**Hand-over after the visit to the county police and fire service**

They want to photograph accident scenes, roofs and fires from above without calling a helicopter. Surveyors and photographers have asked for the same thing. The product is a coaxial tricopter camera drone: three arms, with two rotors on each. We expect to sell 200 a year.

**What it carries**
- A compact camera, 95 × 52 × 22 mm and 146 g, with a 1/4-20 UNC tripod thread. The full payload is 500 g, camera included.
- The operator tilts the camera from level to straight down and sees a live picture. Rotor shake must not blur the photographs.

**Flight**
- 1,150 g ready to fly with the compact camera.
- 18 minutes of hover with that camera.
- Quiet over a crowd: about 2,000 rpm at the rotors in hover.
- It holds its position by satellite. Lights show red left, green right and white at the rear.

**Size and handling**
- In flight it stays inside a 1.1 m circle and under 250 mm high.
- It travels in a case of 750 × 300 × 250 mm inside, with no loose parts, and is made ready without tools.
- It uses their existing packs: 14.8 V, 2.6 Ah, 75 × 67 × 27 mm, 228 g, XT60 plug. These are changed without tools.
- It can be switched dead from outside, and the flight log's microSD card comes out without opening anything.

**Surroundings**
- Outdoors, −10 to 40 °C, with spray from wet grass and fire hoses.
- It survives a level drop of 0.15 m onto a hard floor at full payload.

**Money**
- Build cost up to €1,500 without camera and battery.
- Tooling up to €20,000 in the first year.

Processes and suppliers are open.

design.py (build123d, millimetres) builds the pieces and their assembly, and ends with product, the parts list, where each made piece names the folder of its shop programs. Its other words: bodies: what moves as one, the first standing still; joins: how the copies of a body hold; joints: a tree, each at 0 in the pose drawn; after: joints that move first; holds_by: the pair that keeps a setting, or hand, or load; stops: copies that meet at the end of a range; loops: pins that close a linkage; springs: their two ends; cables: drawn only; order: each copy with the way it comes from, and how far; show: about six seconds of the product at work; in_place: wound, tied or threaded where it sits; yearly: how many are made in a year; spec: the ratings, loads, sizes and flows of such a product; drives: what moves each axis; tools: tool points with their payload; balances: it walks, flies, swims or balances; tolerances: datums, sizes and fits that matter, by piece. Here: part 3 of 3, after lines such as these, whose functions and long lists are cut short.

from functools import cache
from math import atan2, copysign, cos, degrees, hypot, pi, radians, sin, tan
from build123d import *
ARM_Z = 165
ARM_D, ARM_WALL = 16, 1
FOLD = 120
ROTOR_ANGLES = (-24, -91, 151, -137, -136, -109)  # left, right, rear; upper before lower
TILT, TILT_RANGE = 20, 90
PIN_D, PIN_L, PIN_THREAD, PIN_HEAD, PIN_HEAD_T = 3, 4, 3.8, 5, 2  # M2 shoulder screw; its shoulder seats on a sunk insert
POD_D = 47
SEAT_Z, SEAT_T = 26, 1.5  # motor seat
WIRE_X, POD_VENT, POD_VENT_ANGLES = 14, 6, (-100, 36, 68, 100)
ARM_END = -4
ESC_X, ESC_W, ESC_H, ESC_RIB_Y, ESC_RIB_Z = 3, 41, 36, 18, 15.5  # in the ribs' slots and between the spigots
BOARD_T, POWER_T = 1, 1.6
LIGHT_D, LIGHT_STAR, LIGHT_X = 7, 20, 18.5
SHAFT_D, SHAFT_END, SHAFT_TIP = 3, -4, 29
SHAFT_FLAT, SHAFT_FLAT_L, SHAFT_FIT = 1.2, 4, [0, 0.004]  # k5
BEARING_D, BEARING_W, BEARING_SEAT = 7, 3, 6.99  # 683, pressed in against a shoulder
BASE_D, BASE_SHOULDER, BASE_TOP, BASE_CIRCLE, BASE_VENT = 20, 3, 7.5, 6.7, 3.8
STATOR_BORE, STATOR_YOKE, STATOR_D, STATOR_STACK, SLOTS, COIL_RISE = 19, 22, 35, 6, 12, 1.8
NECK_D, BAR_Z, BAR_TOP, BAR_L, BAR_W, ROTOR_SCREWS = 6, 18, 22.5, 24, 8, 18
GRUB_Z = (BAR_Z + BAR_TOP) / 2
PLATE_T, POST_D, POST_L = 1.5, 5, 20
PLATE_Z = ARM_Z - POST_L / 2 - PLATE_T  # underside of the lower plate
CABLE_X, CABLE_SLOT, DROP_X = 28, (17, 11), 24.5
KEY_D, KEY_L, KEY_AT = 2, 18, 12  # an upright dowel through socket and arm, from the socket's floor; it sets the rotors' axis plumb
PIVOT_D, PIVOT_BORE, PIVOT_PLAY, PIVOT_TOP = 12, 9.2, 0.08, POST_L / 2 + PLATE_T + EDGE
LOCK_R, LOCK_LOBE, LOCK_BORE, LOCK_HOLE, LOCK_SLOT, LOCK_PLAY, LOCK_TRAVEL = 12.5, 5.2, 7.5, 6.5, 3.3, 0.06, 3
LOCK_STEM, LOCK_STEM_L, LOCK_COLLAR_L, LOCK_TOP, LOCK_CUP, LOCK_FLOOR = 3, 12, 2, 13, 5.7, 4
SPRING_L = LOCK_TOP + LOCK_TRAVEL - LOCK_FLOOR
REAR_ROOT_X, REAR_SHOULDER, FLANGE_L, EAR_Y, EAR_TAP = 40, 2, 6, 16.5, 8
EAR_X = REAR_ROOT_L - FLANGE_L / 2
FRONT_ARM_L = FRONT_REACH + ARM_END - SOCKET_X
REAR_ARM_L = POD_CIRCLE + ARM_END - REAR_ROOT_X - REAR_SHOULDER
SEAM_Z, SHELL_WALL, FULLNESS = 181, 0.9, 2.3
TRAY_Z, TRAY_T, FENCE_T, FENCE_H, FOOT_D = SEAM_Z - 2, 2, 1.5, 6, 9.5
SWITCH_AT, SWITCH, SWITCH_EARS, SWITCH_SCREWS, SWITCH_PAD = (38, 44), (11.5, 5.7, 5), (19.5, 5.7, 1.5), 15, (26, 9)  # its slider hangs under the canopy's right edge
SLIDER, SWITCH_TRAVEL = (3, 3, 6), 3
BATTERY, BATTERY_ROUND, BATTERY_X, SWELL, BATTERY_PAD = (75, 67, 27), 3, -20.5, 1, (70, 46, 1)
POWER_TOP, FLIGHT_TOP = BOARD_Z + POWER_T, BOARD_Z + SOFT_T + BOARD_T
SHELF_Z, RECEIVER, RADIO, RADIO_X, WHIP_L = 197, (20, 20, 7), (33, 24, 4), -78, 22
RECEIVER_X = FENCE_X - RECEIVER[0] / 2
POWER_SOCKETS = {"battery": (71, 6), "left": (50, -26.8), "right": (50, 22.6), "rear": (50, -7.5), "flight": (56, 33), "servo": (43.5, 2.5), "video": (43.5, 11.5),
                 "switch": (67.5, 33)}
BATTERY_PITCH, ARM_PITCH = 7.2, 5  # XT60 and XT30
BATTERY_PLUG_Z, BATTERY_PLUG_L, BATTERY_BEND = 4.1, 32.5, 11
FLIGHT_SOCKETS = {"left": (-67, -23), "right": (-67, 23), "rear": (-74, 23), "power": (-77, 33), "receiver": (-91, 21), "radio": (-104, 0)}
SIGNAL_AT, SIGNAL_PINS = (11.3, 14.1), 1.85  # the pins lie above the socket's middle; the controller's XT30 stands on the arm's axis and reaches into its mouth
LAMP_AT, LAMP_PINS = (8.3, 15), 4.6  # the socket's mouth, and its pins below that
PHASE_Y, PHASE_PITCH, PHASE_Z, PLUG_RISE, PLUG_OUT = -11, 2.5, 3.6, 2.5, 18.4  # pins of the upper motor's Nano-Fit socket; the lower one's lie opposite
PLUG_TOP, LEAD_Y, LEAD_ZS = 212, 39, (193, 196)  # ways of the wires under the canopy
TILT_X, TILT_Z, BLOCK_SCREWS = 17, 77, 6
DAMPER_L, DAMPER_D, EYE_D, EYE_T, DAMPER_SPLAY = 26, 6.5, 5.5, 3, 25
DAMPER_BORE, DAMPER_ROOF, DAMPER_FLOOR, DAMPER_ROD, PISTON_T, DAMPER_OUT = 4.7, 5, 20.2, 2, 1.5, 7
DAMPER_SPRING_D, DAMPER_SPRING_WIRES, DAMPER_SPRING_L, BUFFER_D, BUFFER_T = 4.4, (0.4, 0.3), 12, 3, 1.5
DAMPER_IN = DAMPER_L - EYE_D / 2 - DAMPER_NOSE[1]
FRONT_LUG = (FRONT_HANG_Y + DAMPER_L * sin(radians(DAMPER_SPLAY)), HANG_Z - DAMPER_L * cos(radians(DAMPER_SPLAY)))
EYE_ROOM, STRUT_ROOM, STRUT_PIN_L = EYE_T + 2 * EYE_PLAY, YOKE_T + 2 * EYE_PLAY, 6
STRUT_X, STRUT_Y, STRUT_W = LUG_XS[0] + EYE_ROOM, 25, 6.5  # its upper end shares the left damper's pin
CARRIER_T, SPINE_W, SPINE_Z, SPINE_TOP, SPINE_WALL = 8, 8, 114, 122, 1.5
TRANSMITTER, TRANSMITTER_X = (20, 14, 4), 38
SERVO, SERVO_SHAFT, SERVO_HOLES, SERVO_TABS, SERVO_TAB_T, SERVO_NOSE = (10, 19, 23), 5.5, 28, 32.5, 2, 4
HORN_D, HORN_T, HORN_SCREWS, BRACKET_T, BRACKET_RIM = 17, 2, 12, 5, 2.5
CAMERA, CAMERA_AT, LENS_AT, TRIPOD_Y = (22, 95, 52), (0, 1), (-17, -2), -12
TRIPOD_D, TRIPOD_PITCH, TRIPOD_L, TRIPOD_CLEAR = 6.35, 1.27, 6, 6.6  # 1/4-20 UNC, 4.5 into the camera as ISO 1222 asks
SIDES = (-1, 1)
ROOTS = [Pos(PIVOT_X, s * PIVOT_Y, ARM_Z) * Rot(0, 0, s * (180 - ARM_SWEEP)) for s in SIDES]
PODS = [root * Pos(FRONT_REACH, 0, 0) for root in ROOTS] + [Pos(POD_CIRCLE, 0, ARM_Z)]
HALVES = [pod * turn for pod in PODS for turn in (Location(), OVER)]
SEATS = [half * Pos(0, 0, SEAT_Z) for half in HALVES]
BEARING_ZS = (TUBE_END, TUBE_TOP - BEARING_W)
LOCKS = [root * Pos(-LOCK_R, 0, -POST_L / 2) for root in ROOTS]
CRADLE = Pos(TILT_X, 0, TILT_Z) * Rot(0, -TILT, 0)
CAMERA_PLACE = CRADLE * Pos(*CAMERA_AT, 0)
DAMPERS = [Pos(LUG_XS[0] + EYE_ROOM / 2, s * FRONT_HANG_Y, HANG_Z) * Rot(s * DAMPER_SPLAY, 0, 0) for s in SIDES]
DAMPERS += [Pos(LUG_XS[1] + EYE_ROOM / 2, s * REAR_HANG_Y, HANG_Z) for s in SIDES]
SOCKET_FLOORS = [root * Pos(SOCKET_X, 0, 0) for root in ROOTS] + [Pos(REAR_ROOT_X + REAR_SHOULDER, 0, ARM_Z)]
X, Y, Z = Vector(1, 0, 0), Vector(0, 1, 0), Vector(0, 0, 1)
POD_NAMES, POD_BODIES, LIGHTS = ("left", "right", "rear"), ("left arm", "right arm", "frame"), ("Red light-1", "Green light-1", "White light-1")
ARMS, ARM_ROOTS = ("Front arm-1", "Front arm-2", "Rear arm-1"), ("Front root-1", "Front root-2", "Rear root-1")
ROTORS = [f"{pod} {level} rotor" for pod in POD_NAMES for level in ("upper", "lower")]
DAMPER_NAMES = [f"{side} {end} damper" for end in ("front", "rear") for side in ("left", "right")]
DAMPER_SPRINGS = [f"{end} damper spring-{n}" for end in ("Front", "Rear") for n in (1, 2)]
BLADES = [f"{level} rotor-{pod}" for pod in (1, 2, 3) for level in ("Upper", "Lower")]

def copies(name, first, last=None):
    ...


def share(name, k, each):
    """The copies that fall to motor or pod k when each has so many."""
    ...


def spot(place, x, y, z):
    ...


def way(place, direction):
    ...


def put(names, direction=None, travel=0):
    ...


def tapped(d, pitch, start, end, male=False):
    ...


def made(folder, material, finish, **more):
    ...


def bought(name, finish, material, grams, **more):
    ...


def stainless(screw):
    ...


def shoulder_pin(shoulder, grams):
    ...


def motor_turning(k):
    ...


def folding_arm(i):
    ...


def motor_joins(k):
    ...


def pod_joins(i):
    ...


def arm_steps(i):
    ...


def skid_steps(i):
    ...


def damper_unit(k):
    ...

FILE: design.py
def wire(d, colour, *runs):
    """Each run is a body, the place whose coordinates it uses, and its points with their headings."""
    return {"d": d, "finish": f"{colour} rubber",
            "through": [[body, spot(place, *at), way(place, Vector(heading).normalized())] for body, place, points in runs for at, heading in points]}


def on_frame(*points):
    return "frame", Location(), points


def on_mount(*points):
    return "mount", Location(), points


def arch(start, end, top):
    """From a point that heads upward, over the height top, and down into a socket."""
    across = Vector(end[0] - start[0], end[1] - start[1], 0)
    low = top - across.length / 2
    return [((*start[:2], low), Z), (((start[0] + end[0]) / 2, (start[1] + end[1]) / 2, top), across), ((*end[:2], low), -Z), (end, -Z)]


def arm_wires(i):
    """The supply pair and the signal lead, from the speed controller through the arm, past its dowel, to the two boards."""
    name, body, side, wires = POD_NAMES[i], POD_BODIES[i], SIDES[min(i, 1)], []
    socket_x, socket_y = POWER_SOCKETS[name]
    for lane, colour in ((-1, "black"), (1, "red"), (0, "grey")):
        y, under = 1.2 * lane, 0 if lane else 1.8
        supply = [((x, lane * ARM_PITCH / 2, 0), -X) for x in (ESC_X, -POD_D / 2)]
        signal = [((ESC_X, SIGNAL_AT[0], SIGNAL_AT[1] + SIGNAL_PINS), (-1, 0, -2)), ((ESC_X - 2, SIGNAL_AT[0], 9.7), -Z), ((ESC_X - 2, SIGNAL_AT[0] - 5.5, 4.2), -Y), ((ARM_END - 0.5, 0.3, 4.2), -X),
                  ((-POD_D, 0, 4), -X), ((-3 * POD_D, 0, -3), -X)]
        in_pod = (body, PODS[i], supply if lane else signal)
        past_dowel = (body, SOCKET_FLOORS[i], [((KEY_AT, 2 * y, 0) if lane else (KEY_AT, 2.1, -2.2), -X)])
        if i < 2:
            in_root = (body, ROOTS[i], [((7, y, -under), -X), ((-under, y, 7), Z), ((-under, y, PIVOT_TOP), Z)])
            foot = tuple(spot(ROOTS[i], -under, y, 0))[:2]
        else:
            foot = (CABLE_X + (3 if lane else 0), y)
            in_root = on_frame(((REAR_ROOT_X, y, ARM_Z - under), -X), ((*foot, ARM_Z + 7), Z), ((*foot, SEAM_Z), Z))
        if lane:
            plus = -1 if name == "right" else 1
            onward = arch((foot[0], foot[1] - 6 * (i == 2)), (socket_x, socket_y + plus * lane * ARM_PITCH / 2, POWER_TOP), PLUG_TOP + y)
        else:
            x, across, lane_y, level = *FLIGHT_SOCKETS[name], side * LEAD_Y, LEAD_ZS[i // 2]
            turn = [((foot[0] - 7, foot[1] + side * 6, level), (-1, side, 0))] if i < 2 else [((foot[0] + 1, 9, level - 2), (-0.1, 1, 0.1)), ((23, 28, level), Y)]
            onward = [((*foot, SEAM_Z + 3), Z), *turn, ((11, lane_y, level), -X), ((x + 19, lane_y, level), -X),
                      ((x + 3, across + side * 6, level + 3), (-0.5, -side, 0)), ((x, across, level - 4), -Z), ((x, across, FLIGHT_TOP), -Z)]
        wires.append(wire(2.3 if lane else 1.8, colour, in_pod, past_dowel, in_root, on_frame(*onward)))
    return wires


def pod_wires(i):
    """Each motor's three leads, with the loop that lets it lie beside the pod while its plug goes in, and the light's lead."""
    face, phases = ESC_X + BOARD_T, []
    x, plug, low, coils = face + PLUG_RISE, PHASE_Z + PLUG_OUT, 12, SEAT_Z + BASE_SHOULDER - COIL_RISE
    for lane, colour in ((-1, "black"), (0, "yellow"), (1, "red")):
        y, bend, loop = PHASE_Y + lane * PHASE_PITCH, (WIRE_X - x) / 2, 5 - 1.4 * lane
        points = [((x, y, PHASE_Z), Z), ((x, y, plug), Z), ((x + bend, y, plug + bend), X), ((WIRE_X, y, plug), -Z), ((WIRE_X, -5 - loop, low), -Z),
                  ((WIRE_X, -5, low - loop), Y), ((WIRE_X, loop - 5, low), Z), ((WIRE_X, loop - 5, coils), Z)]
        phases += [wire(1.2, colour, (POD_BODIES[i], half, points)) for half in HALVES[2 * i:2 * i + 2]]
    (y, z), x = LAMP_AT, face + 1.5
    lamp = [wire(0.9, colour, (POD_BODIES[i], PODS[i], [((face, y + s / 2, z - LAMP_PINS), (1, 0, 1)), ((x, y + s / 2, z), Z), ((x, y + s / 2, z + 3), Z), ((x + 3, y + s / 2, z + 6), X),
                                                        ((x + 6, y + s / 2, z + 3), -Z), ((x + 6, y - 2 + s / 2, 8), (0, -0.3, -1)), ((LIGHT_X, 4 + s, 1), X)]))
            for s, colour in ((-1, "black"), (1, "red"))]
    return phases + lamp


def battery_lead(s, colour):
    """From the battery's end, along the left of the power board, and round into the plug; the outer lead, s = 1, lies above the inner one."""
    (x, y), end, axis = POWER_SOCKETS["battery"], BATTERY_X + BATTERY[0] / 2, POWER_TOP + BATTERY_PLUG_Z
    x, side = x + s * BATTERY_PITCH / 2, y - BATTERY_PLUG_L - BATTERY_BEND
    return wire(3.5, colour, on_frame(((end, side + 6.5, 202 + 2 * s), X), ((end + 20, side, 201 + 2 * s), (1, 0, -0.1)), ((x - BATTERY_BEND, side, axis + 3 + 1.5 * s), (1, 0, -0.3)),
                                      ((x, y - BATTERY_PLUG_L, axis), Y), ((x, y - BATTERY_PLUG_Z, axis), Y), ((x, y, POWER_TOP), -Z)))


def body_wires():
    servo_top, radio_z, receiver_z = TILT_Z + SERVO_SHAFT + SERVO[2] / 2, TRAY_Z - RADIO[2] / 2, SHELF_Z + 1.5
    flight, switch, power, receiver, radio = POWER_SOCKETS["flight"], POWER_SOCKETS["switch"], *(FLIGHT_SOCKETS[name] for name in ("power", "receiver", "radio"))
    return [
        battery_lead(-1, "red"), battery_lead(1, "black"),
        wire(1.8, "black", on_frame(((*SWITCH_AT, SEAM_Z + SWITCH[2]), Z), ((*SWITCH_AT, 187), Z), ((SWITCH_AT[0] + 6, SWITCH_AT[1] - 5, 193), (1, -0.5, 0)),
                                    ((flight[0], flight[1] + 4.5, 195), (1, 0, 0.3)), ((switch[0] - 5, switch[1] + 2.5, 197), (1, -0.5, 0)), ((*switch, 191), -Z), ((*switch, POWER_TOP), -Z))),
        wire(2.2, "white", on_frame(((*flight, POWER_TOP), Z), ((*flight, 190), Z), ((flight[0] - 9, flight[1] + 4, 199), (-1, 0.4, 0)), ((10, LEAD_Y + 3, 197), -X),
                                    ((-52, LEAD_Y + 2.5, 196), -X), ((power[0] + 8, power[1] + 4, 198), (-1, -0.5, 0)), ((*power, 189), -Z), ((*power, FLIGHT_TOP), -Z))),
        wire(1.6, "grey", on_frame(((*receiver, FLIGHT_TOP), Z), ((*receiver, 191), Z), ((receiver[0], 13, receiver_z), -Y),
                                   ((RECEIVER_X - RECEIVER[0] / 2, 4, receiver_z), X))),
        wire(1.6, "grey", on_frame(((*radio, FLIGHT_TOP), Z), *arch(radio, (radio[0] - 11, 0, radio_z + 7), 194), ((radio[0] - 4, 0, radio_z), X),
                                   ((RADIO_X - RADIO[0] / 2, 0, radio_z), X))),
        wire(2.4, "black", on_frame(((*POWER_SOCKETS["servo"], POWER_TOP), Z), *arch(POWER_SOCKETS["servo"], (DROP_X, -1.4, PLATE_Z - 1), 201),
                                    ((DROP_X + 1, -14, 140), -Y), ((DROP_X + 4, -42, 138), (0.3, -1, -0.2))),
             on_mount(((42, -56, 124), (0.4, -0.5, -0.8)), ((37, -65, 111), (-0.8, -0.4, -0.5)),
                      ((TILT_X + 3, -71, servo_top + 8), (-0.7, -0.2, -0.7)), ((TILT_X, -72, servo_top), -Z))),
        wire(2.4, "black", on_frame(((*POWER_SOCKETS["video"], POWER_TOP), Z), *arch(POWER_SOCKETS["video"], (DROP_X, 1.4, PLATE_Z - 1), 202),
                                    ((DROP_X + 3, 10, 143), (0.4, 1, -0.1))),
             on_mount(((TRANSMITTER_X - 4, 19, 133), (0.3, 0, -1)), ((TRANSMITTER_X, TRANSMITTER[1] / 2, SPINE_TOP + 2), -Y))),
        wire(1.6, "black", on_mount(((TRANSMITTER_X, -TRANSMITTER[1] / 2, SPINE_TOP + 2), -Y), ((TRANSMITTER_X + 5, -22, 117), (0.4, -1, -0.8))),
             ("cradle", CAMERA_PLACE, [((30, -40, 12), (-0.2, -0.3, -1)), ((CAMERA[0] / 2, -43, 4), -X)])),
    ]


MOULDED, TURNED, STRONG, HARDENED = "PA6-GF30", "aluminium 6061-T6", "aluminium 7075-T6", "stainless steel 420"
CARBON, BLACK, BLACK_ANODISED = "#1b1b1d plastic", "#242426 plastic", "black anodised"

MOTOR = "frameless brushless motor kit 3506, 12 slots, 14 magnets, 300 rpm/V, 14.8 V, 23 W nominal and 5 A peak"
BEARING_UNIT = "BEARING 683 ZZ MC5"  # shielded; both rings are pressed, so it has the wide radial clearance of 0.013 to 0.020
ARM_TUBE = f"roll-wrapped high-modulus carbon tube {ARM_D} x {ARM_D - 2 * ARM_WALL} with a fifth of its plies at 45 degrees, 230 GPa, 18 GPa in shear"
SERVO_UNIT = "micro servo 5 V with 250:1 spur gearbox and potentiometer, 0.22 N m"
SWITCH_UNIT = "sealed slide switch SPDT 50 V 0.5 A, IP67, with detent and two tapped ears"
DAMPER_SET = "set of four miniature oil dampers with inner springs and rubber buffers, 26 mm between eyes, 0.7 N/mm in front and 0.25 N/mm behind, 13.2 mm free"
CAMERA_UNIT = "compact zoom camera 10 MP with its own battery"
# The rotors are parked along their arms before an arm is folded.
PARKED = {name: ((-1, 1)[k % 2] * (PODS[k // 2].orientation.Z - ROTOR_ANGLES[k]) + 90) % 180 - 90 for k, name in enumerate(ROTORS)}
CRADLE_UP, CRADLE_FRONT = way(CRADLE, Z), way(CRADLE, -X)

product = {
    "name": "Coaxial tricopter camera drone",
    "yearly": 200,
    "pieces": {
        "Upper rotor": made("upper_rotor", MOULDED, CARBON),
        "Lower rotor": made("lower_rotor", MOULDED, CARBON),
        "Hub clamp": made("hub_clamp", STRONG, BLACK_ANODISED),
        "Motor bell": made("motor_bell", TURNED, BLACK_ANODISED, threads=[
            *(tapped(2, 0.4, (s * ROTOR_SCREWS / 2, 0, BAR_TOP), (s * ROTOR_SCREWS / 2, 0, BAR_Z)) for s in SIDES),
            tapped(2, 0.4, (0, -BAR_W / 2, GRUB_Z), (0, -SHAFT_D / 2, GRUB_Z))]),
        "Motor base": made("motor_base", TURNED, "aluminium"),
        "Motor shaft": made("motor_shaft", HARDENED, "stainless steel"),
        "Motor stator": bought(MOTOR, "copper", "electrical steel", 21),
        "Magnet ring": bought(MOTOR, "blackened steel", "steel", 9.2),
        "Bearing outer ring": {"bought": BEARING_UNIT, "finish": "steel", "material": "steel"},
        "Bearing inner ring": {"bought": BEARING_UNIT, "finish": "steel", "material": "steel"},
        "Shim": bought("shim washer 3 x 4.2 x 0.3", "brass", "brass", 0.02),
        "Shaft clip": {"bought": "DIN6799 2.3"},
        "Grub screw with thread lock": stainless("ISO4026 M2x3"),
        "Hub screw with thread lock": stainless("ISO4762 M2x10"),
        "Motor screw": stainless("TAPPING 2.2x13"),
        "Pod half": made("pod_half", MOULDED, BLACK),
        "Pod sleeve": made("pod_sleeve", "phenolic laminate", CARBON),
        "Pod screw": stainless("TAPPING 2.2x9.5"),
        "Speed controller": made("speed_controller", "FR4", "green"),
        "Red light": bought("red LED 1 W 40 lm on a 20 mm aluminium board", "#ff2010 plastic", "aluminium", 1.6),
        "Green light": bought("green LED 1 W 40 lm on a 20 mm aluminium board", "#20d040 plastic", "aluminium", 1.6),
        "White light": bought("white LED 1 W 40 lm on a 20 mm aluminium board", "white plastic", "aluminium", 1.6),
        "Front arm": bought(f"{ARM_TUBE}, cut to {FRONT_ARM_L} and cross-drilled", CARBON, "carbon fibre", 20.7),
        "Rear arm": bought(f"{ARM_TUBE}, cut to {REAR_ARM_L} and cross-drilled", CARBON, "carbon fibre", 18.6),
        "Arm dowel": stainless("ISO2338 2x18"),
        "Frame dowel": stainless("ISO2338 2.5x8"),
        "Cable grommet": bought("flanged rubber cable grommet for a 14 mm bore, 12 mm hole", "black rubber", "rubber EPDM", 0.3),
        "Front root": made("front_root", STRONG, BLACK_ANODISED),
        "Rear root": made("rear_root", STRONG, BLACK_ANODISED, threads=[
            tapped(3, 0.5, (EAR_X, s * EAR_Y, t * POST_L / 2), (EAR_X, s * EAR_Y, t * (POST_L / 2 - EAR_TAP))) for s in SIDES for t in SIDES]),
        "Wire bush": bought("rubber cable bush 6.6 x 9.6 x 5", "black rubber", "rubber EPDM", 0.2),
        "Pivot washer": bought("neoprene washer 12 x 16 x 1", "black rubber", "rubber CR", 0.1),
        "Lock pin": made("lock_pin", HARDENED, "stainless steel"),
        "Lock spring": made("lock_spring", "stainless steel 304", "stainless steel"),
        "Lower plate": made("lower_plate", STRONG, BLACK_ANODISED),
        "Upper plate": made("upper_plate", STRONG, BLACK_ANODISED),
        "Plate grommet": bought("rubber grommet for a 14 mm hole in 1.5 mm sheet, 11 mm bore", "black rubber", "rubber EPDM", 0.6),
        "Frame post": bought("round 7075 aluminium standoff M3 x 20, 5 mm", BLACK_ANODISED, "aluminium", 0.8, threads=[tapped(3, 0.5, (0, 0, 0), (0, 0, POST_L))]),
        "Frame screw": stainless("ISO7380 M3x8"),  # these, the leg screws and the horn screws go in with thread lock
        "Leg screw": stainless("ISO7380 M3x16"),
        "Leg limiter": bought("headed, knurled compression limiter M3, 5 x 4", "aluminium", "aluminium", 0.17),
        "Limiter": bought("headed, knurled compression limiter M3, 5 x 2", "aluminium", "aluminium", 0.1),
        "Leg bow": made("leg_bow", STRONG, BLACK_ANODISED),
        "Skid": made("skid", STRONG, BLACK_ANODISED),
        "Skid tip": made("skid_tip", "PA12", BLACK),
        "Skid core": made("skid_core", "PA12", BLACK),
        "Skid pin": bought("spring pin ISO 8752 2 x 8", "blackened steel", "stainless steel", 0.12),
        "Leg clamp": made("leg_clamp", "PA12", BLACK),
        "Tray": made("tray", "PA12", BLACK),
        "Battery": bought("lithium polymer battery 4S2P 14.8 V 2.6 Ah with protection, thermistor and XT60 plug", "#30343c plastic", "plastic", 228),
        "Battery pad": bought("self-adhesive foam battery pad 70 x 46 x 1", "black rubber", "foam", 0.4),
        "Battery strap": bought("hook-and-loop strap 14 x 220", "black fabric", "fabric", 3, flexible=True),
        "Power board": made("power_board", "FR4", "green"),
        "Main switch": bought(SWITCH_UNIT, "zinc steel", "steel", 0.9,
                              threads=[tapped(2, 0.4, (s * SWITCH_SCREWS / 2, 0, 0), (s * SWITCH_SCREWS / 2, 0, SWITCH_EARS[2])) for s in SIDES]),
        "Switch slider": bought(SWITCH_UNIT, BLACK, "plastic", 0.1),
        "Switch screw": stainless("ISO7045 M2x4"),
        "Flight board": made("flight_board", "FR4", "green"),
        "Soft washer": bought("silicone damping washer 3 x 6 x 1.2", "#d06030 rubber", "silicone", 0.03),
        "Board screw": stainless("TAPPING 2.2x6.5"),
        "Tray insert": {"bought": "INSERT M2x4"},
        "Flight board screw": shoulder_pin(PIN_L, 0.6),
        "Satellite receiver": bought("GPS receiver module with ceramic patch antenna and backup cell, 3.3 V 0.15 W", "#d8cdb4 plastic", "ceramic", 9),
        "Radio": bought("2.4 GHz 100 mW data radio module with wire whip, 3.3 V 0.8 W", "#20509a plastic", "plastic", 4),
        "Canopy": made("canopy", "PA12", BLACK),
        "Belly": made("belly", "PA12", BLACK),
        "Nose screw": stainless("TAPPING 2.2x6.5"),
        "Damper": bought(DAMPER_SET, BLACK_ANODISED, "aluminium", 0.9),
        "Damper rod": bought(DAMPER_SET, "blackened steel", "steel", 0.6),
        "Damper buffer": bought(DAMPER_SET, "black rubber", "rubber NBR", 0.01),
        "Front damper spring": bought(DAMPER_SET, "steel", "spring steel", 0.09),
        "Rear damper spring": bought(DAMPER_SET, "steel", "spring steel", 0.05),
        "Cross strut": made("cross_strut", STRONG, BLACK_ANODISED),
        "Mount carrier": made("mount_carrier", "PA12", BLACK),
        "Video transmitter": bought("5.8 GHz video transmitter module with wire whip, 5 V 0.5 W", BLACK, "plastic", 4),
        "Yoke": made("yoke", STRONG, BLACK_ANODISED),
        "Pivot block": made("pivot_block", "PA12", BLACK),
        "Pivot bush": bought("plain bush 3 x 5 x 6, sintered bronze", "bronze", "sintered bronze", 0.5),
        "Servo bracket": made("servo_bracket", "PA12", BLACK),
        "Tilt servo": bought(SERVO_UNIT, BLACK, "plastic", 11),
        "Servo horn": bought(SERVO_UNIT, BLACK_ANODISED, "aluminium", 1.4,
                             threads=[tapped(2, 0.4, (s * HORN_SCREWS / 2, 0, 0), (s * HORN_SCREWS / 2, 0, HORN_T)) for s in SIDES]),
        "Cradle cheek": made("cradle_cheek", "PA12", BLACK),
        "Idler pin": {"bought": "ISO2338 3x12"},
        "Cradle floor": made("cradle_floor", STRONG, BLACK_ANODISED),
        "Camera": bought(CAMERA_UNIT, "#17171a paint", "aluminium", 118, threads=[
            tapped(TRIPOD_D, TRIPOD_PITCH, *((0, TRIPOD_Y - CAMERA_AT[1], z - CAMERA[2] / 2) for z in (0, TRIPOD_L)))]),
        "Camera lens": bought(CAMERA_UNIT, "aluminium", "aluminium", 28),
        "Camera screw": bought("camera screw 1/4-20 UNC x 6", "stainless steel", "stainless steel", 3, threads=[tapped(TRIPOD_D, TRIPOD_PITCH, (0, 0, 0), (0, 0, -TRIPOD_L), True)]),
        "Horn screw": stainless("ISO7045 M2x4"),
        "Servo screw": stainless("TAPPING 2.2x6.5"),
        "Mount insert": {"bought": "INSERT M2x4"},
        "Strut screw": shoulder_pin(STRUT_PIN_L, 0.7),
        "Damper screw": shoulder_pin(PIN_L, 0.6),
        "Mount screw": stainless("TAPPING 2.2x9.5"),
    },
    "bodies": {
        "frame": ["Lower plate-1"],
        **{POD_BODIES[i]: folding_arm(i) for i in (0, 1)},
        **{f"{POD_NAMES[i]} lock pin": [f"Lock pin-{i + 1}"] for i in (0, 1)},
        **{name: motor_turning(k) for k, name in enumerate(ROTORS)},
        "slider": ["Switch slider-1"],
        "strut": ["Cross strut-1"],
        "mount": ["Mount carrier-1", "Video transmitter-1", "Yoke-1", "Pivot block-1", "Pivot bush-1", "Servo bracket-1", "Tilt servo-1", *copies("Servo screw", 1, 2),
                  *copies("Mount insert", 5, 9), *copies("Damper screw", 4, 8), *copies("Mount screw", 1, 7)],
        **{name: [f"Damper-{k + 1}", DAMPER_SPRINGS[k]] for k, name in enumerate(DAMPER_NAMES)},
        **{f"{name} rod": [f"Damper rod-{k + 1}", f"Damper buffer-{k + 1}"] for k, name in enumerate(DAMPER_NAMES)},
        "cradle": ["Cradle floor-1", *copies("Cradle cheek", 1, 2), "Servo horn-1", *copies("Horn screw", 1, 2), "Idler pin-1", "Camera-1", "Camera lens-1",
                   "Camera screw-1", *copies("Mount screw", 8, 11)],
    },
    "joins": [
        *(join for k in range(6) for join in motor_joins(k)),
        *(join for i in range(3) for join in pod_joins(i)),
        ["Plate grommet-1", "Lower plate-1", "snap"], ["Plate grommet-2", "Upper plate-1", "snap"],
        *([f"Leg bow-{n}", f"Skid-{m}", "glue"] for n in (1, 2) for m in (1, 2)),
        *([tip, f"Skid-{i + 1}", "glue"] for i in (0, 1) for tip in share("Skid tip", i, 2)),
        *([f"Skid core-{k + 1}", other, "glue"] for k in range(4) for other in (f"Skid-{k // 2 + 1}", f"Leg bow-{k % 2 + 1}")),
        *([pin, other, "press"] for k in range(4) for pin in share("Skid pin", k, 2) for other in (f"Leg bow-{k % 2 + 1}", f"Skid core-{k + 1}")),
        *([pin, "Rear root-1", "press"] for pin in copies("Frame dowel", 1, 4)),
        *([sleeve, f"Leg clamp-{i + 1}", "press"] for i in (0, 1) for sleeve in share("Leg limiter", i, 2)),
        *([sleeve, "Tray-1", "press"] for sleeve in copies("Limiter", 1, 4)), *([sleeve, "Belly-1", "press"] for sleeve in copies("Limiter", 5, 6)),
        # The inserts are knurled, and set in hot
        *([insert, "Tray-1", "press"] for insert in copies("Tray insert", 1, 4)), *([insert, "Mount carrier-1", "press"] for insert in copies("Mount insert", 5, 9)),
        *([insert, f"Leg clamp-{i + 1}", "press"] for i in (0, 1) for insert in share("Mount insert", i, 2)),
        ["Canopy-1", "Tray-1", "snap"],
        ["Satellite receiver-1", "Tray-1", "glue"], ["Radio-1", "Tray-1", "glue"], ["Video transmitter-1", "Mount carrier-1", "glue"],  # by mounting tape
        ["Battery pad-1", "Tray-1", "glue"], ["Battery strap-1", "Tray-1", "tie"], ["Battery strap-1", "Battery-1", "tie"],  # closed by hook and loop
        ["Pivot bush-1", "Pivot block-1", "glue"], ["Idler pin-1", "Cradle cheek-2", "glue"],
    ],
    "joints": [
        *({"name": f"{POD_NAMES[i]} fold", "type": "hinge", "on": "frame", "moves": POD_BODIES[i], "at": ROOTS[i].position, "axis": -side * Z, "range": [0, FOLD],
           "after": {f"{POD_NAMES[i]} lock": LOCK_TRAVEL, **PARKED}, "holds_by": [f"Lock pin-{i + 1}", "Lower plate-1"]} for i, side in enumerate(SIDES)),
        *({"name": f"{POD_NAMES[i]} lock", "type": "slide", "on": POD_BODIES[i], "moves": f"{POD_NAMES[i]} lock pin", "at": LOCKS[i].position, "axis": Z,
           "range": [0, LOCK_TRAVEL]} for i in (0, 1)),
        # The upper rotors turn clockwise from above and the lower ones anticlockwise.
        *({"name": name, "type": "hinge", "on": POD_BODIES[k // 2], "moves": name, "at": SEATS[k].position, "axis": (-Z, Z)[k % 2]} for k, name in enumerate(ROTORS)),
        {"name": "main switch", "type": "slide", "on": "frame", "moves": "slider", "at": (*SWITCH_AT, SEAM_Z), "axis": X, "range": [0, SWITCH_TRAVEL],
         "holds_by": ["Switch slider-1", "Main switch-1"]},
        # The strut keeps the mount from swaying, and leaves it free to bob and roll on the dampers.
        {"name": "strut swing", "type": "hinge", "on": "frame", "moves": "strut", "at": DAMPERS[0].position, "axis": -X},
        {"name": "mount roll", "type": "hinge", "on": "strut", "moves": "mount", "at": (STRUT_X, STRUT_Y, FRONT_LUG[1]), "axis": X},
        *({"name": f"{name} swing", "type": "hinge", "on": "frame", "moves": name, "at": place.position, "axis": X} for name, place in zip(DAMPER_NAMES, DAMPERS)),
        *({"name": f"{name} stroke", "type": "slide", "on": name, "moves": f"{name} rod", "at": place.position, "axis": way(place, -Z), "range": [-DAMPER_IN, DAMPER_OUT]}
          for name, place in zip(DAMPER_NAMES, DAMPERS)),
        {"name": "camera tilt", "type": "hinge", "on": "mount", "moves": "cradle", "at": CRADLE.position, "axis": -Y, "range": [-TILT, TILT_RANGE - TILT]},
    ],
    "loops": [{"between": [f"{name} rod", "mount"], "at": spot(place, 0, 0, -DAMPER_L), "axis": X} for name, place in zip(DAMPER_NAMES, DAMPERS)],
    "stops": [
        *(stop for i in (0, 1) for stop in (
            {"joint": f"{POD_NAMES[i]} fold", "at": 0, "between": [ARM_ROOTS[i], f"Frame post-{7 + i}"]},
            {"joint": f"{POD_NAMES[i]} fold", "at": FOLD, "between": [ARM_ROOTS[i], f"Frame post-{5 + i}"]},
            {"joint": f"{POD_NAMES[i]} lock", "at": 0, "between": [f"Lock pin-{i + 1}", "Lower plate-1"]},
            {"joint": f"{POD_NAMES[i]} lock", "at": LOCK_TRAVEL, "between": [f"Lock pin-{i + 1}", ARM_ROOTS[i]]})),
        *({"joint": "main switch", "at": at, "between": ["Switch slider-1", "Main switch-1"]} for at in (0, SWITCH_TRAVEL)),
        *({"joint": f"{name} stroke", "at": at, "between": [f"{part}-{k + 1}", f"Damper-{k + 1}"]}
          for k, name in enumerate(DAMPER_NAMES) for at, part in ((-DAMPER_IN, "Damper rod"), (DAMPER_OUT, "Damper buffer"))),
    ],
    "springs": [
        *({"copy": f"Lock spring-{i + 1}", "from": [f"{POD_NAMES[i]} lock pin", spot(LOCKS[i], 0, 0, LOCK_FLOOR)],
           "to": [POD_BODIES[i], spot(LOCKS[i], 0, 0, LOCK_FLOOR + SPRING_L)]} for i in (0, 1)),
        *({"copy": spring, "from": [name, spot(place, 0, 0, -DAMPER_FLOOR)], "to": [f"{name} rod", spot(place, 0, 0, DAMPER_SPRING_L - DAMPER_FLOOR)]}
          for spring, name, place in zip(DAMPER_SPRINGS, DAMPER_NAMES, DAMPERS)),
    ],
    # At 300 rpm/V a motor gives 0.032 N m for each ampere: 0.16 N m at its 5 A peak, and 0.09 N m from its nominal 23 W at 2,000 rpm, with 82% efficiency.
    "drives": [
        *({"joint": name, "by": [f"Motor stator-{k + 1}", f"Magnet ring-{k + 1}"], "rated": 0.09, "peak": 0.16, "speed": 3400 * 6} for k, name in enumerate(ROTORS)),
        {"joint": "camera tilt", "by": ["Tilt servo-1", "Servo horn-1"], "rated": 0.08, "peak": 0.22, "speed": 300},
    ],
    "tools": [{"on": "Camera-1", "at": CAMERA_PLACE.position, "payload_kg": 0.5}],  # the rated 500 g includes the camera that is drawn
    "balances": True,  # it flies, with the arms open and locked; they fold only for carrying
    "tolerances": {"Motor base": {"features": [{"at": [0, 0, z + BEARING_W / 2], "d": BEARING_SEAT, "size": "JS6"} for z in BEARING_ZS]},
                   "Motor shaft": {"features": [{"at": [0, 0, BASE_SHOULDER], "d": SHAFT_D, "size": SHAFT_FIT}]}},
    # 14.8 V, 6.6 A in hover and 30 A at most: battery, 14 AWG pair, XT60 plug, the power board's two main transistors, which the main switch drives on or off
    #   from outside (thin black three-core lead), three 15 A fuses, and three red and black 18 AWG pairs at 10 A each, with an XT30 plug at both ends.
    #   Each pair feeds a speed controller: two sensorless gate drivers with bridges of 4 milliohm transistors, each held to 5 A through a shunt and its amplifier,
    #   a keyed three-way plug for each motor, and a two-way plug with up to 240 mA for the pod's light.
    #   The grey lead of each arm brings two speed signals, the dimming signal and the stop line from the flight board, and takes the drivers' fault line back.
    #   It is wired pin to pin, with a keyed, latching JST GH plug at both ends.
    #   The stop line is pulled high, and the bridges are off, until the running flight controller draws it low.
    # 5 V, 2 A, from the power board's converter: flight board (white lead, wired pin to pin, with battery voltage, tilt and shutter signals),
    #   tilt servo with its potentiometer, and video transmitter (black leads). The camera runs on its own cell; its video and shutter lead goes to the transmitter.
    # 3.3 V, 0.5 A, from the flight board's regulator: controller, gyros, accelerometers, compass, barometer, card, receiver and radio (grey leads).
    # The rotors have no brakes or encoders; the stop button is on the remote control, and the main switch makes the whole aircraft dead.
    "cables": [*(cable for i in range(3) for cable in arm_wires(i) + pod_wires(i)), *body_wires()],
    # Each arm's wires are pushed in from the pod's end, bare end first, and get their second plugs once they are through the root. They slide freely, so
    # 80 mm are drawn out through the sleeve and plugged into the controller, with the light; the slack is taken back at the root as both go onto the arm.
    # Each motor is plugged in through the window in its seat before it is screwed down. Bells and rotors are balanced before they are fitted.
    "order": [
        put("Lower plate-1"), put("Plate grommet-1", Z, 5), put(copies("Frame post", 7, 8), Z, 5), put(copies("Frame screw", 1, 2), -Z, 12),
        {"group": "landing gear", "steps": [
            put(copies("Leg bow", 1, 2)), *skid_steps(0), *skid_steps(1),
            put(["Skid tip-1", "Skid tip-3"], X, 8), put(["Skid tip-2", "Skid tip-4"], -X, 8)]},
        put("@landing gear", -Z, 10),
        {"group": "mount", "steps": [
            put("Mount carrier-1"), put([*copies("Mount insert", 5, 6), "Mount insert-9"], -X, 8), put(copies("Mount insert", 7, 8), X, 8), put("Video transmitter-1", Z, 5),
            put("Cross strut-1", -X, 5), *(put(damper_unit(k), side, 5) for k, side in enumerate((-X, -X, X, X))),
            put([*copies("Damper screw", 4, 5), "Damper screw-8"], -X, 10), put(copies("Damper screw", 6, 7), X, 10),
            *({"group": f"clamp {i + 1}", "steps": [put(f"Leg clamp-{i + 1}"), put(share("Leg limiter", i, 2), -Z, 6), put(share("Mount insert", i, 2), X, 8)]} for i in (0, 1)),
            put("@clamp 1", -X, 3), put("@clamp 2", -X, 3), put(["Strut screw-1", *copies("Damper screw", 1, 3)], X, 12)]},
        put("@mount", -Z, 10), put(copies("Frame post", 1, 6), Z, 5), put(copies("Leg screw", 1, 4), -Z, 22),
        arm_steps(2), put("@rear arm", Z, 22), put(copies("Frame screw", 13, 14), -Z, 10),
        put(copies("Lock pin", 1, 2), Z, 14), put(copies("Lock spring", 1, 2), Z, 12),
        put(["Pivot washer-2", "Pivot washer-4"], Z, 3), arm_steps(0), put("@left arm", Z, 22), arm_steps(1), put("@right arm", Z, 22),
        put(["Pivot washer-1", "Pivot washer-3"], Z, 3), put("Upper plate-1", Z, 6), put("Plate grommet-2", Z, 5),
        put([*copies("Frame screw", 3, 6), *copies("Frame screw", 15, 16)], Z, 12),
        {"group": "tray", "steps": [
            put("Tray-1"), put(copies("Limiter", 1, 4), Z, 8), put(copies("Tray insert", 1, 4), Z, 7), put("Radio-1", -Z, 8),
            put(["Main switch-1", "Switch slider-1"], Z, 8), put(copies("Switch screw", 1, 2), -Z, 6), put(copies("Soft washer", 1, 4), Z, 3),
            {"put": ["Flight board-1"], "path": [Z, -50 * X]}, put(copies("Soft washer", 5, 8), Z, 3), put(copies("Flight board screw", 1, 4), Z, 11), put("Satellite receiver-1", Z, 5)]},
        put("@tray", Z, 30), put(copies("Frame screw", 7, 10), Z, 12), put("Power board-1", Z, 5), put(copies("Board screw", 1, 4), Z, 9),
        {"group": "belly", "steps": [put("Belly-1"), put(copies("Limiter", 5, 6), -Z, 10)]}, put("@belly", -X, 125),
        put(copies("Frame screw", 11, 12), -Z, 16), put(copies("Nose screw", 1, 2), -Z, 25),
        {"group": "gimbal", "steps": [
            put("Servo bracket-1"), put(["Tilt servo-1"], -Y, 8), put(copies("Servo screw", 1, 2), -Y, 9), put("Servo horn-1", Y, 8),
            put("Cradle cheek-1", Y, 5), put(copies("Horn screw", 1, 2), Y, 6), put("Cradle floor-1", -CRADLE_UP, 5),
            {"group": "idle cheek", "steps": [put("Cradle cheek-2"), put("Idler pin-1", Y, 6)]}, put("@idle cheek", CRADLE_UP, 5),
            put(copies("Mount screw", 8, 11), -CRADLE_UP, 12),
            {"group": "pivot", "steps": [put("Pivot block-1"), put("Pivot bush-1", -Y, 8)]}, put("@pivot", Y, 10),
            put("Yoke-1", -X, 5), put(copies("Mount screw", 4, 7), -X, 12)]},
        put("@gimbal", -Z, 70), put(copies("Mount screw", 1, 3), -X, 12),
        put(["Camera-1", "Camera lens-1"], CRADLE_FRONT, 60), put("Camera screw-1", -CRADLE_UP, 8),
        *(put(names, way(seat, Z), travel) for k, seat in enumerate(SEATS)
          for names, travel in ((BLADES[k], 40), (share("Hub clamp", k, 1), 5), (share("Hub screw with thread lock", k, 2), 12))),
        put("Battery pad-1", Z, 20), put("Battery-1", Z, 20), {"put": ["Battery strap-1"], "in_place": "threaded"}, put("Canopy-1", Z, 45),
    ],
    "show": [
        {"light": True, "move": {"camera tilt": -TILT, "left front damper stroke": 5.5, "right front damper stroke": 4.5, **dict.fromkeys(ROTORS, 360)}, "seconds": 1},
        {"move": {"camera tilt": TILT_RANGE - TILT, "left front damper stroke": 0, "right front damper stroke": 0, **dict.fromkeys(ROTORS, 1440)}, "seconds": 2, "steady": True},
        {"move": {"camera tilt": 0, **{name: 1800 + angle for name, angle in PARKED.items()}}, "seconds": 1.2},
        {"move": {"main switch": SWITCH_TRAVEL, "left lock": LOCK_TRAVEL, "right lock": LOCK_TRAVEL}, "seconds": 0.2},
        *({"move": {"left fold": angle, "right fold": angle}, "seconds": 1.1} for angle in (FOLD, 0)),
        {"move": {"main switch": 0, "left lock": 0, "right lock": 0}, "seconds": 0.2},
    ],
    "spec": {"grams": 1150,
             "volts": 14.8, "watts": 98, "run_hours": 0.3, "use": "outdoor", "celsius": [-10, 40], "rpm": 2000},
}
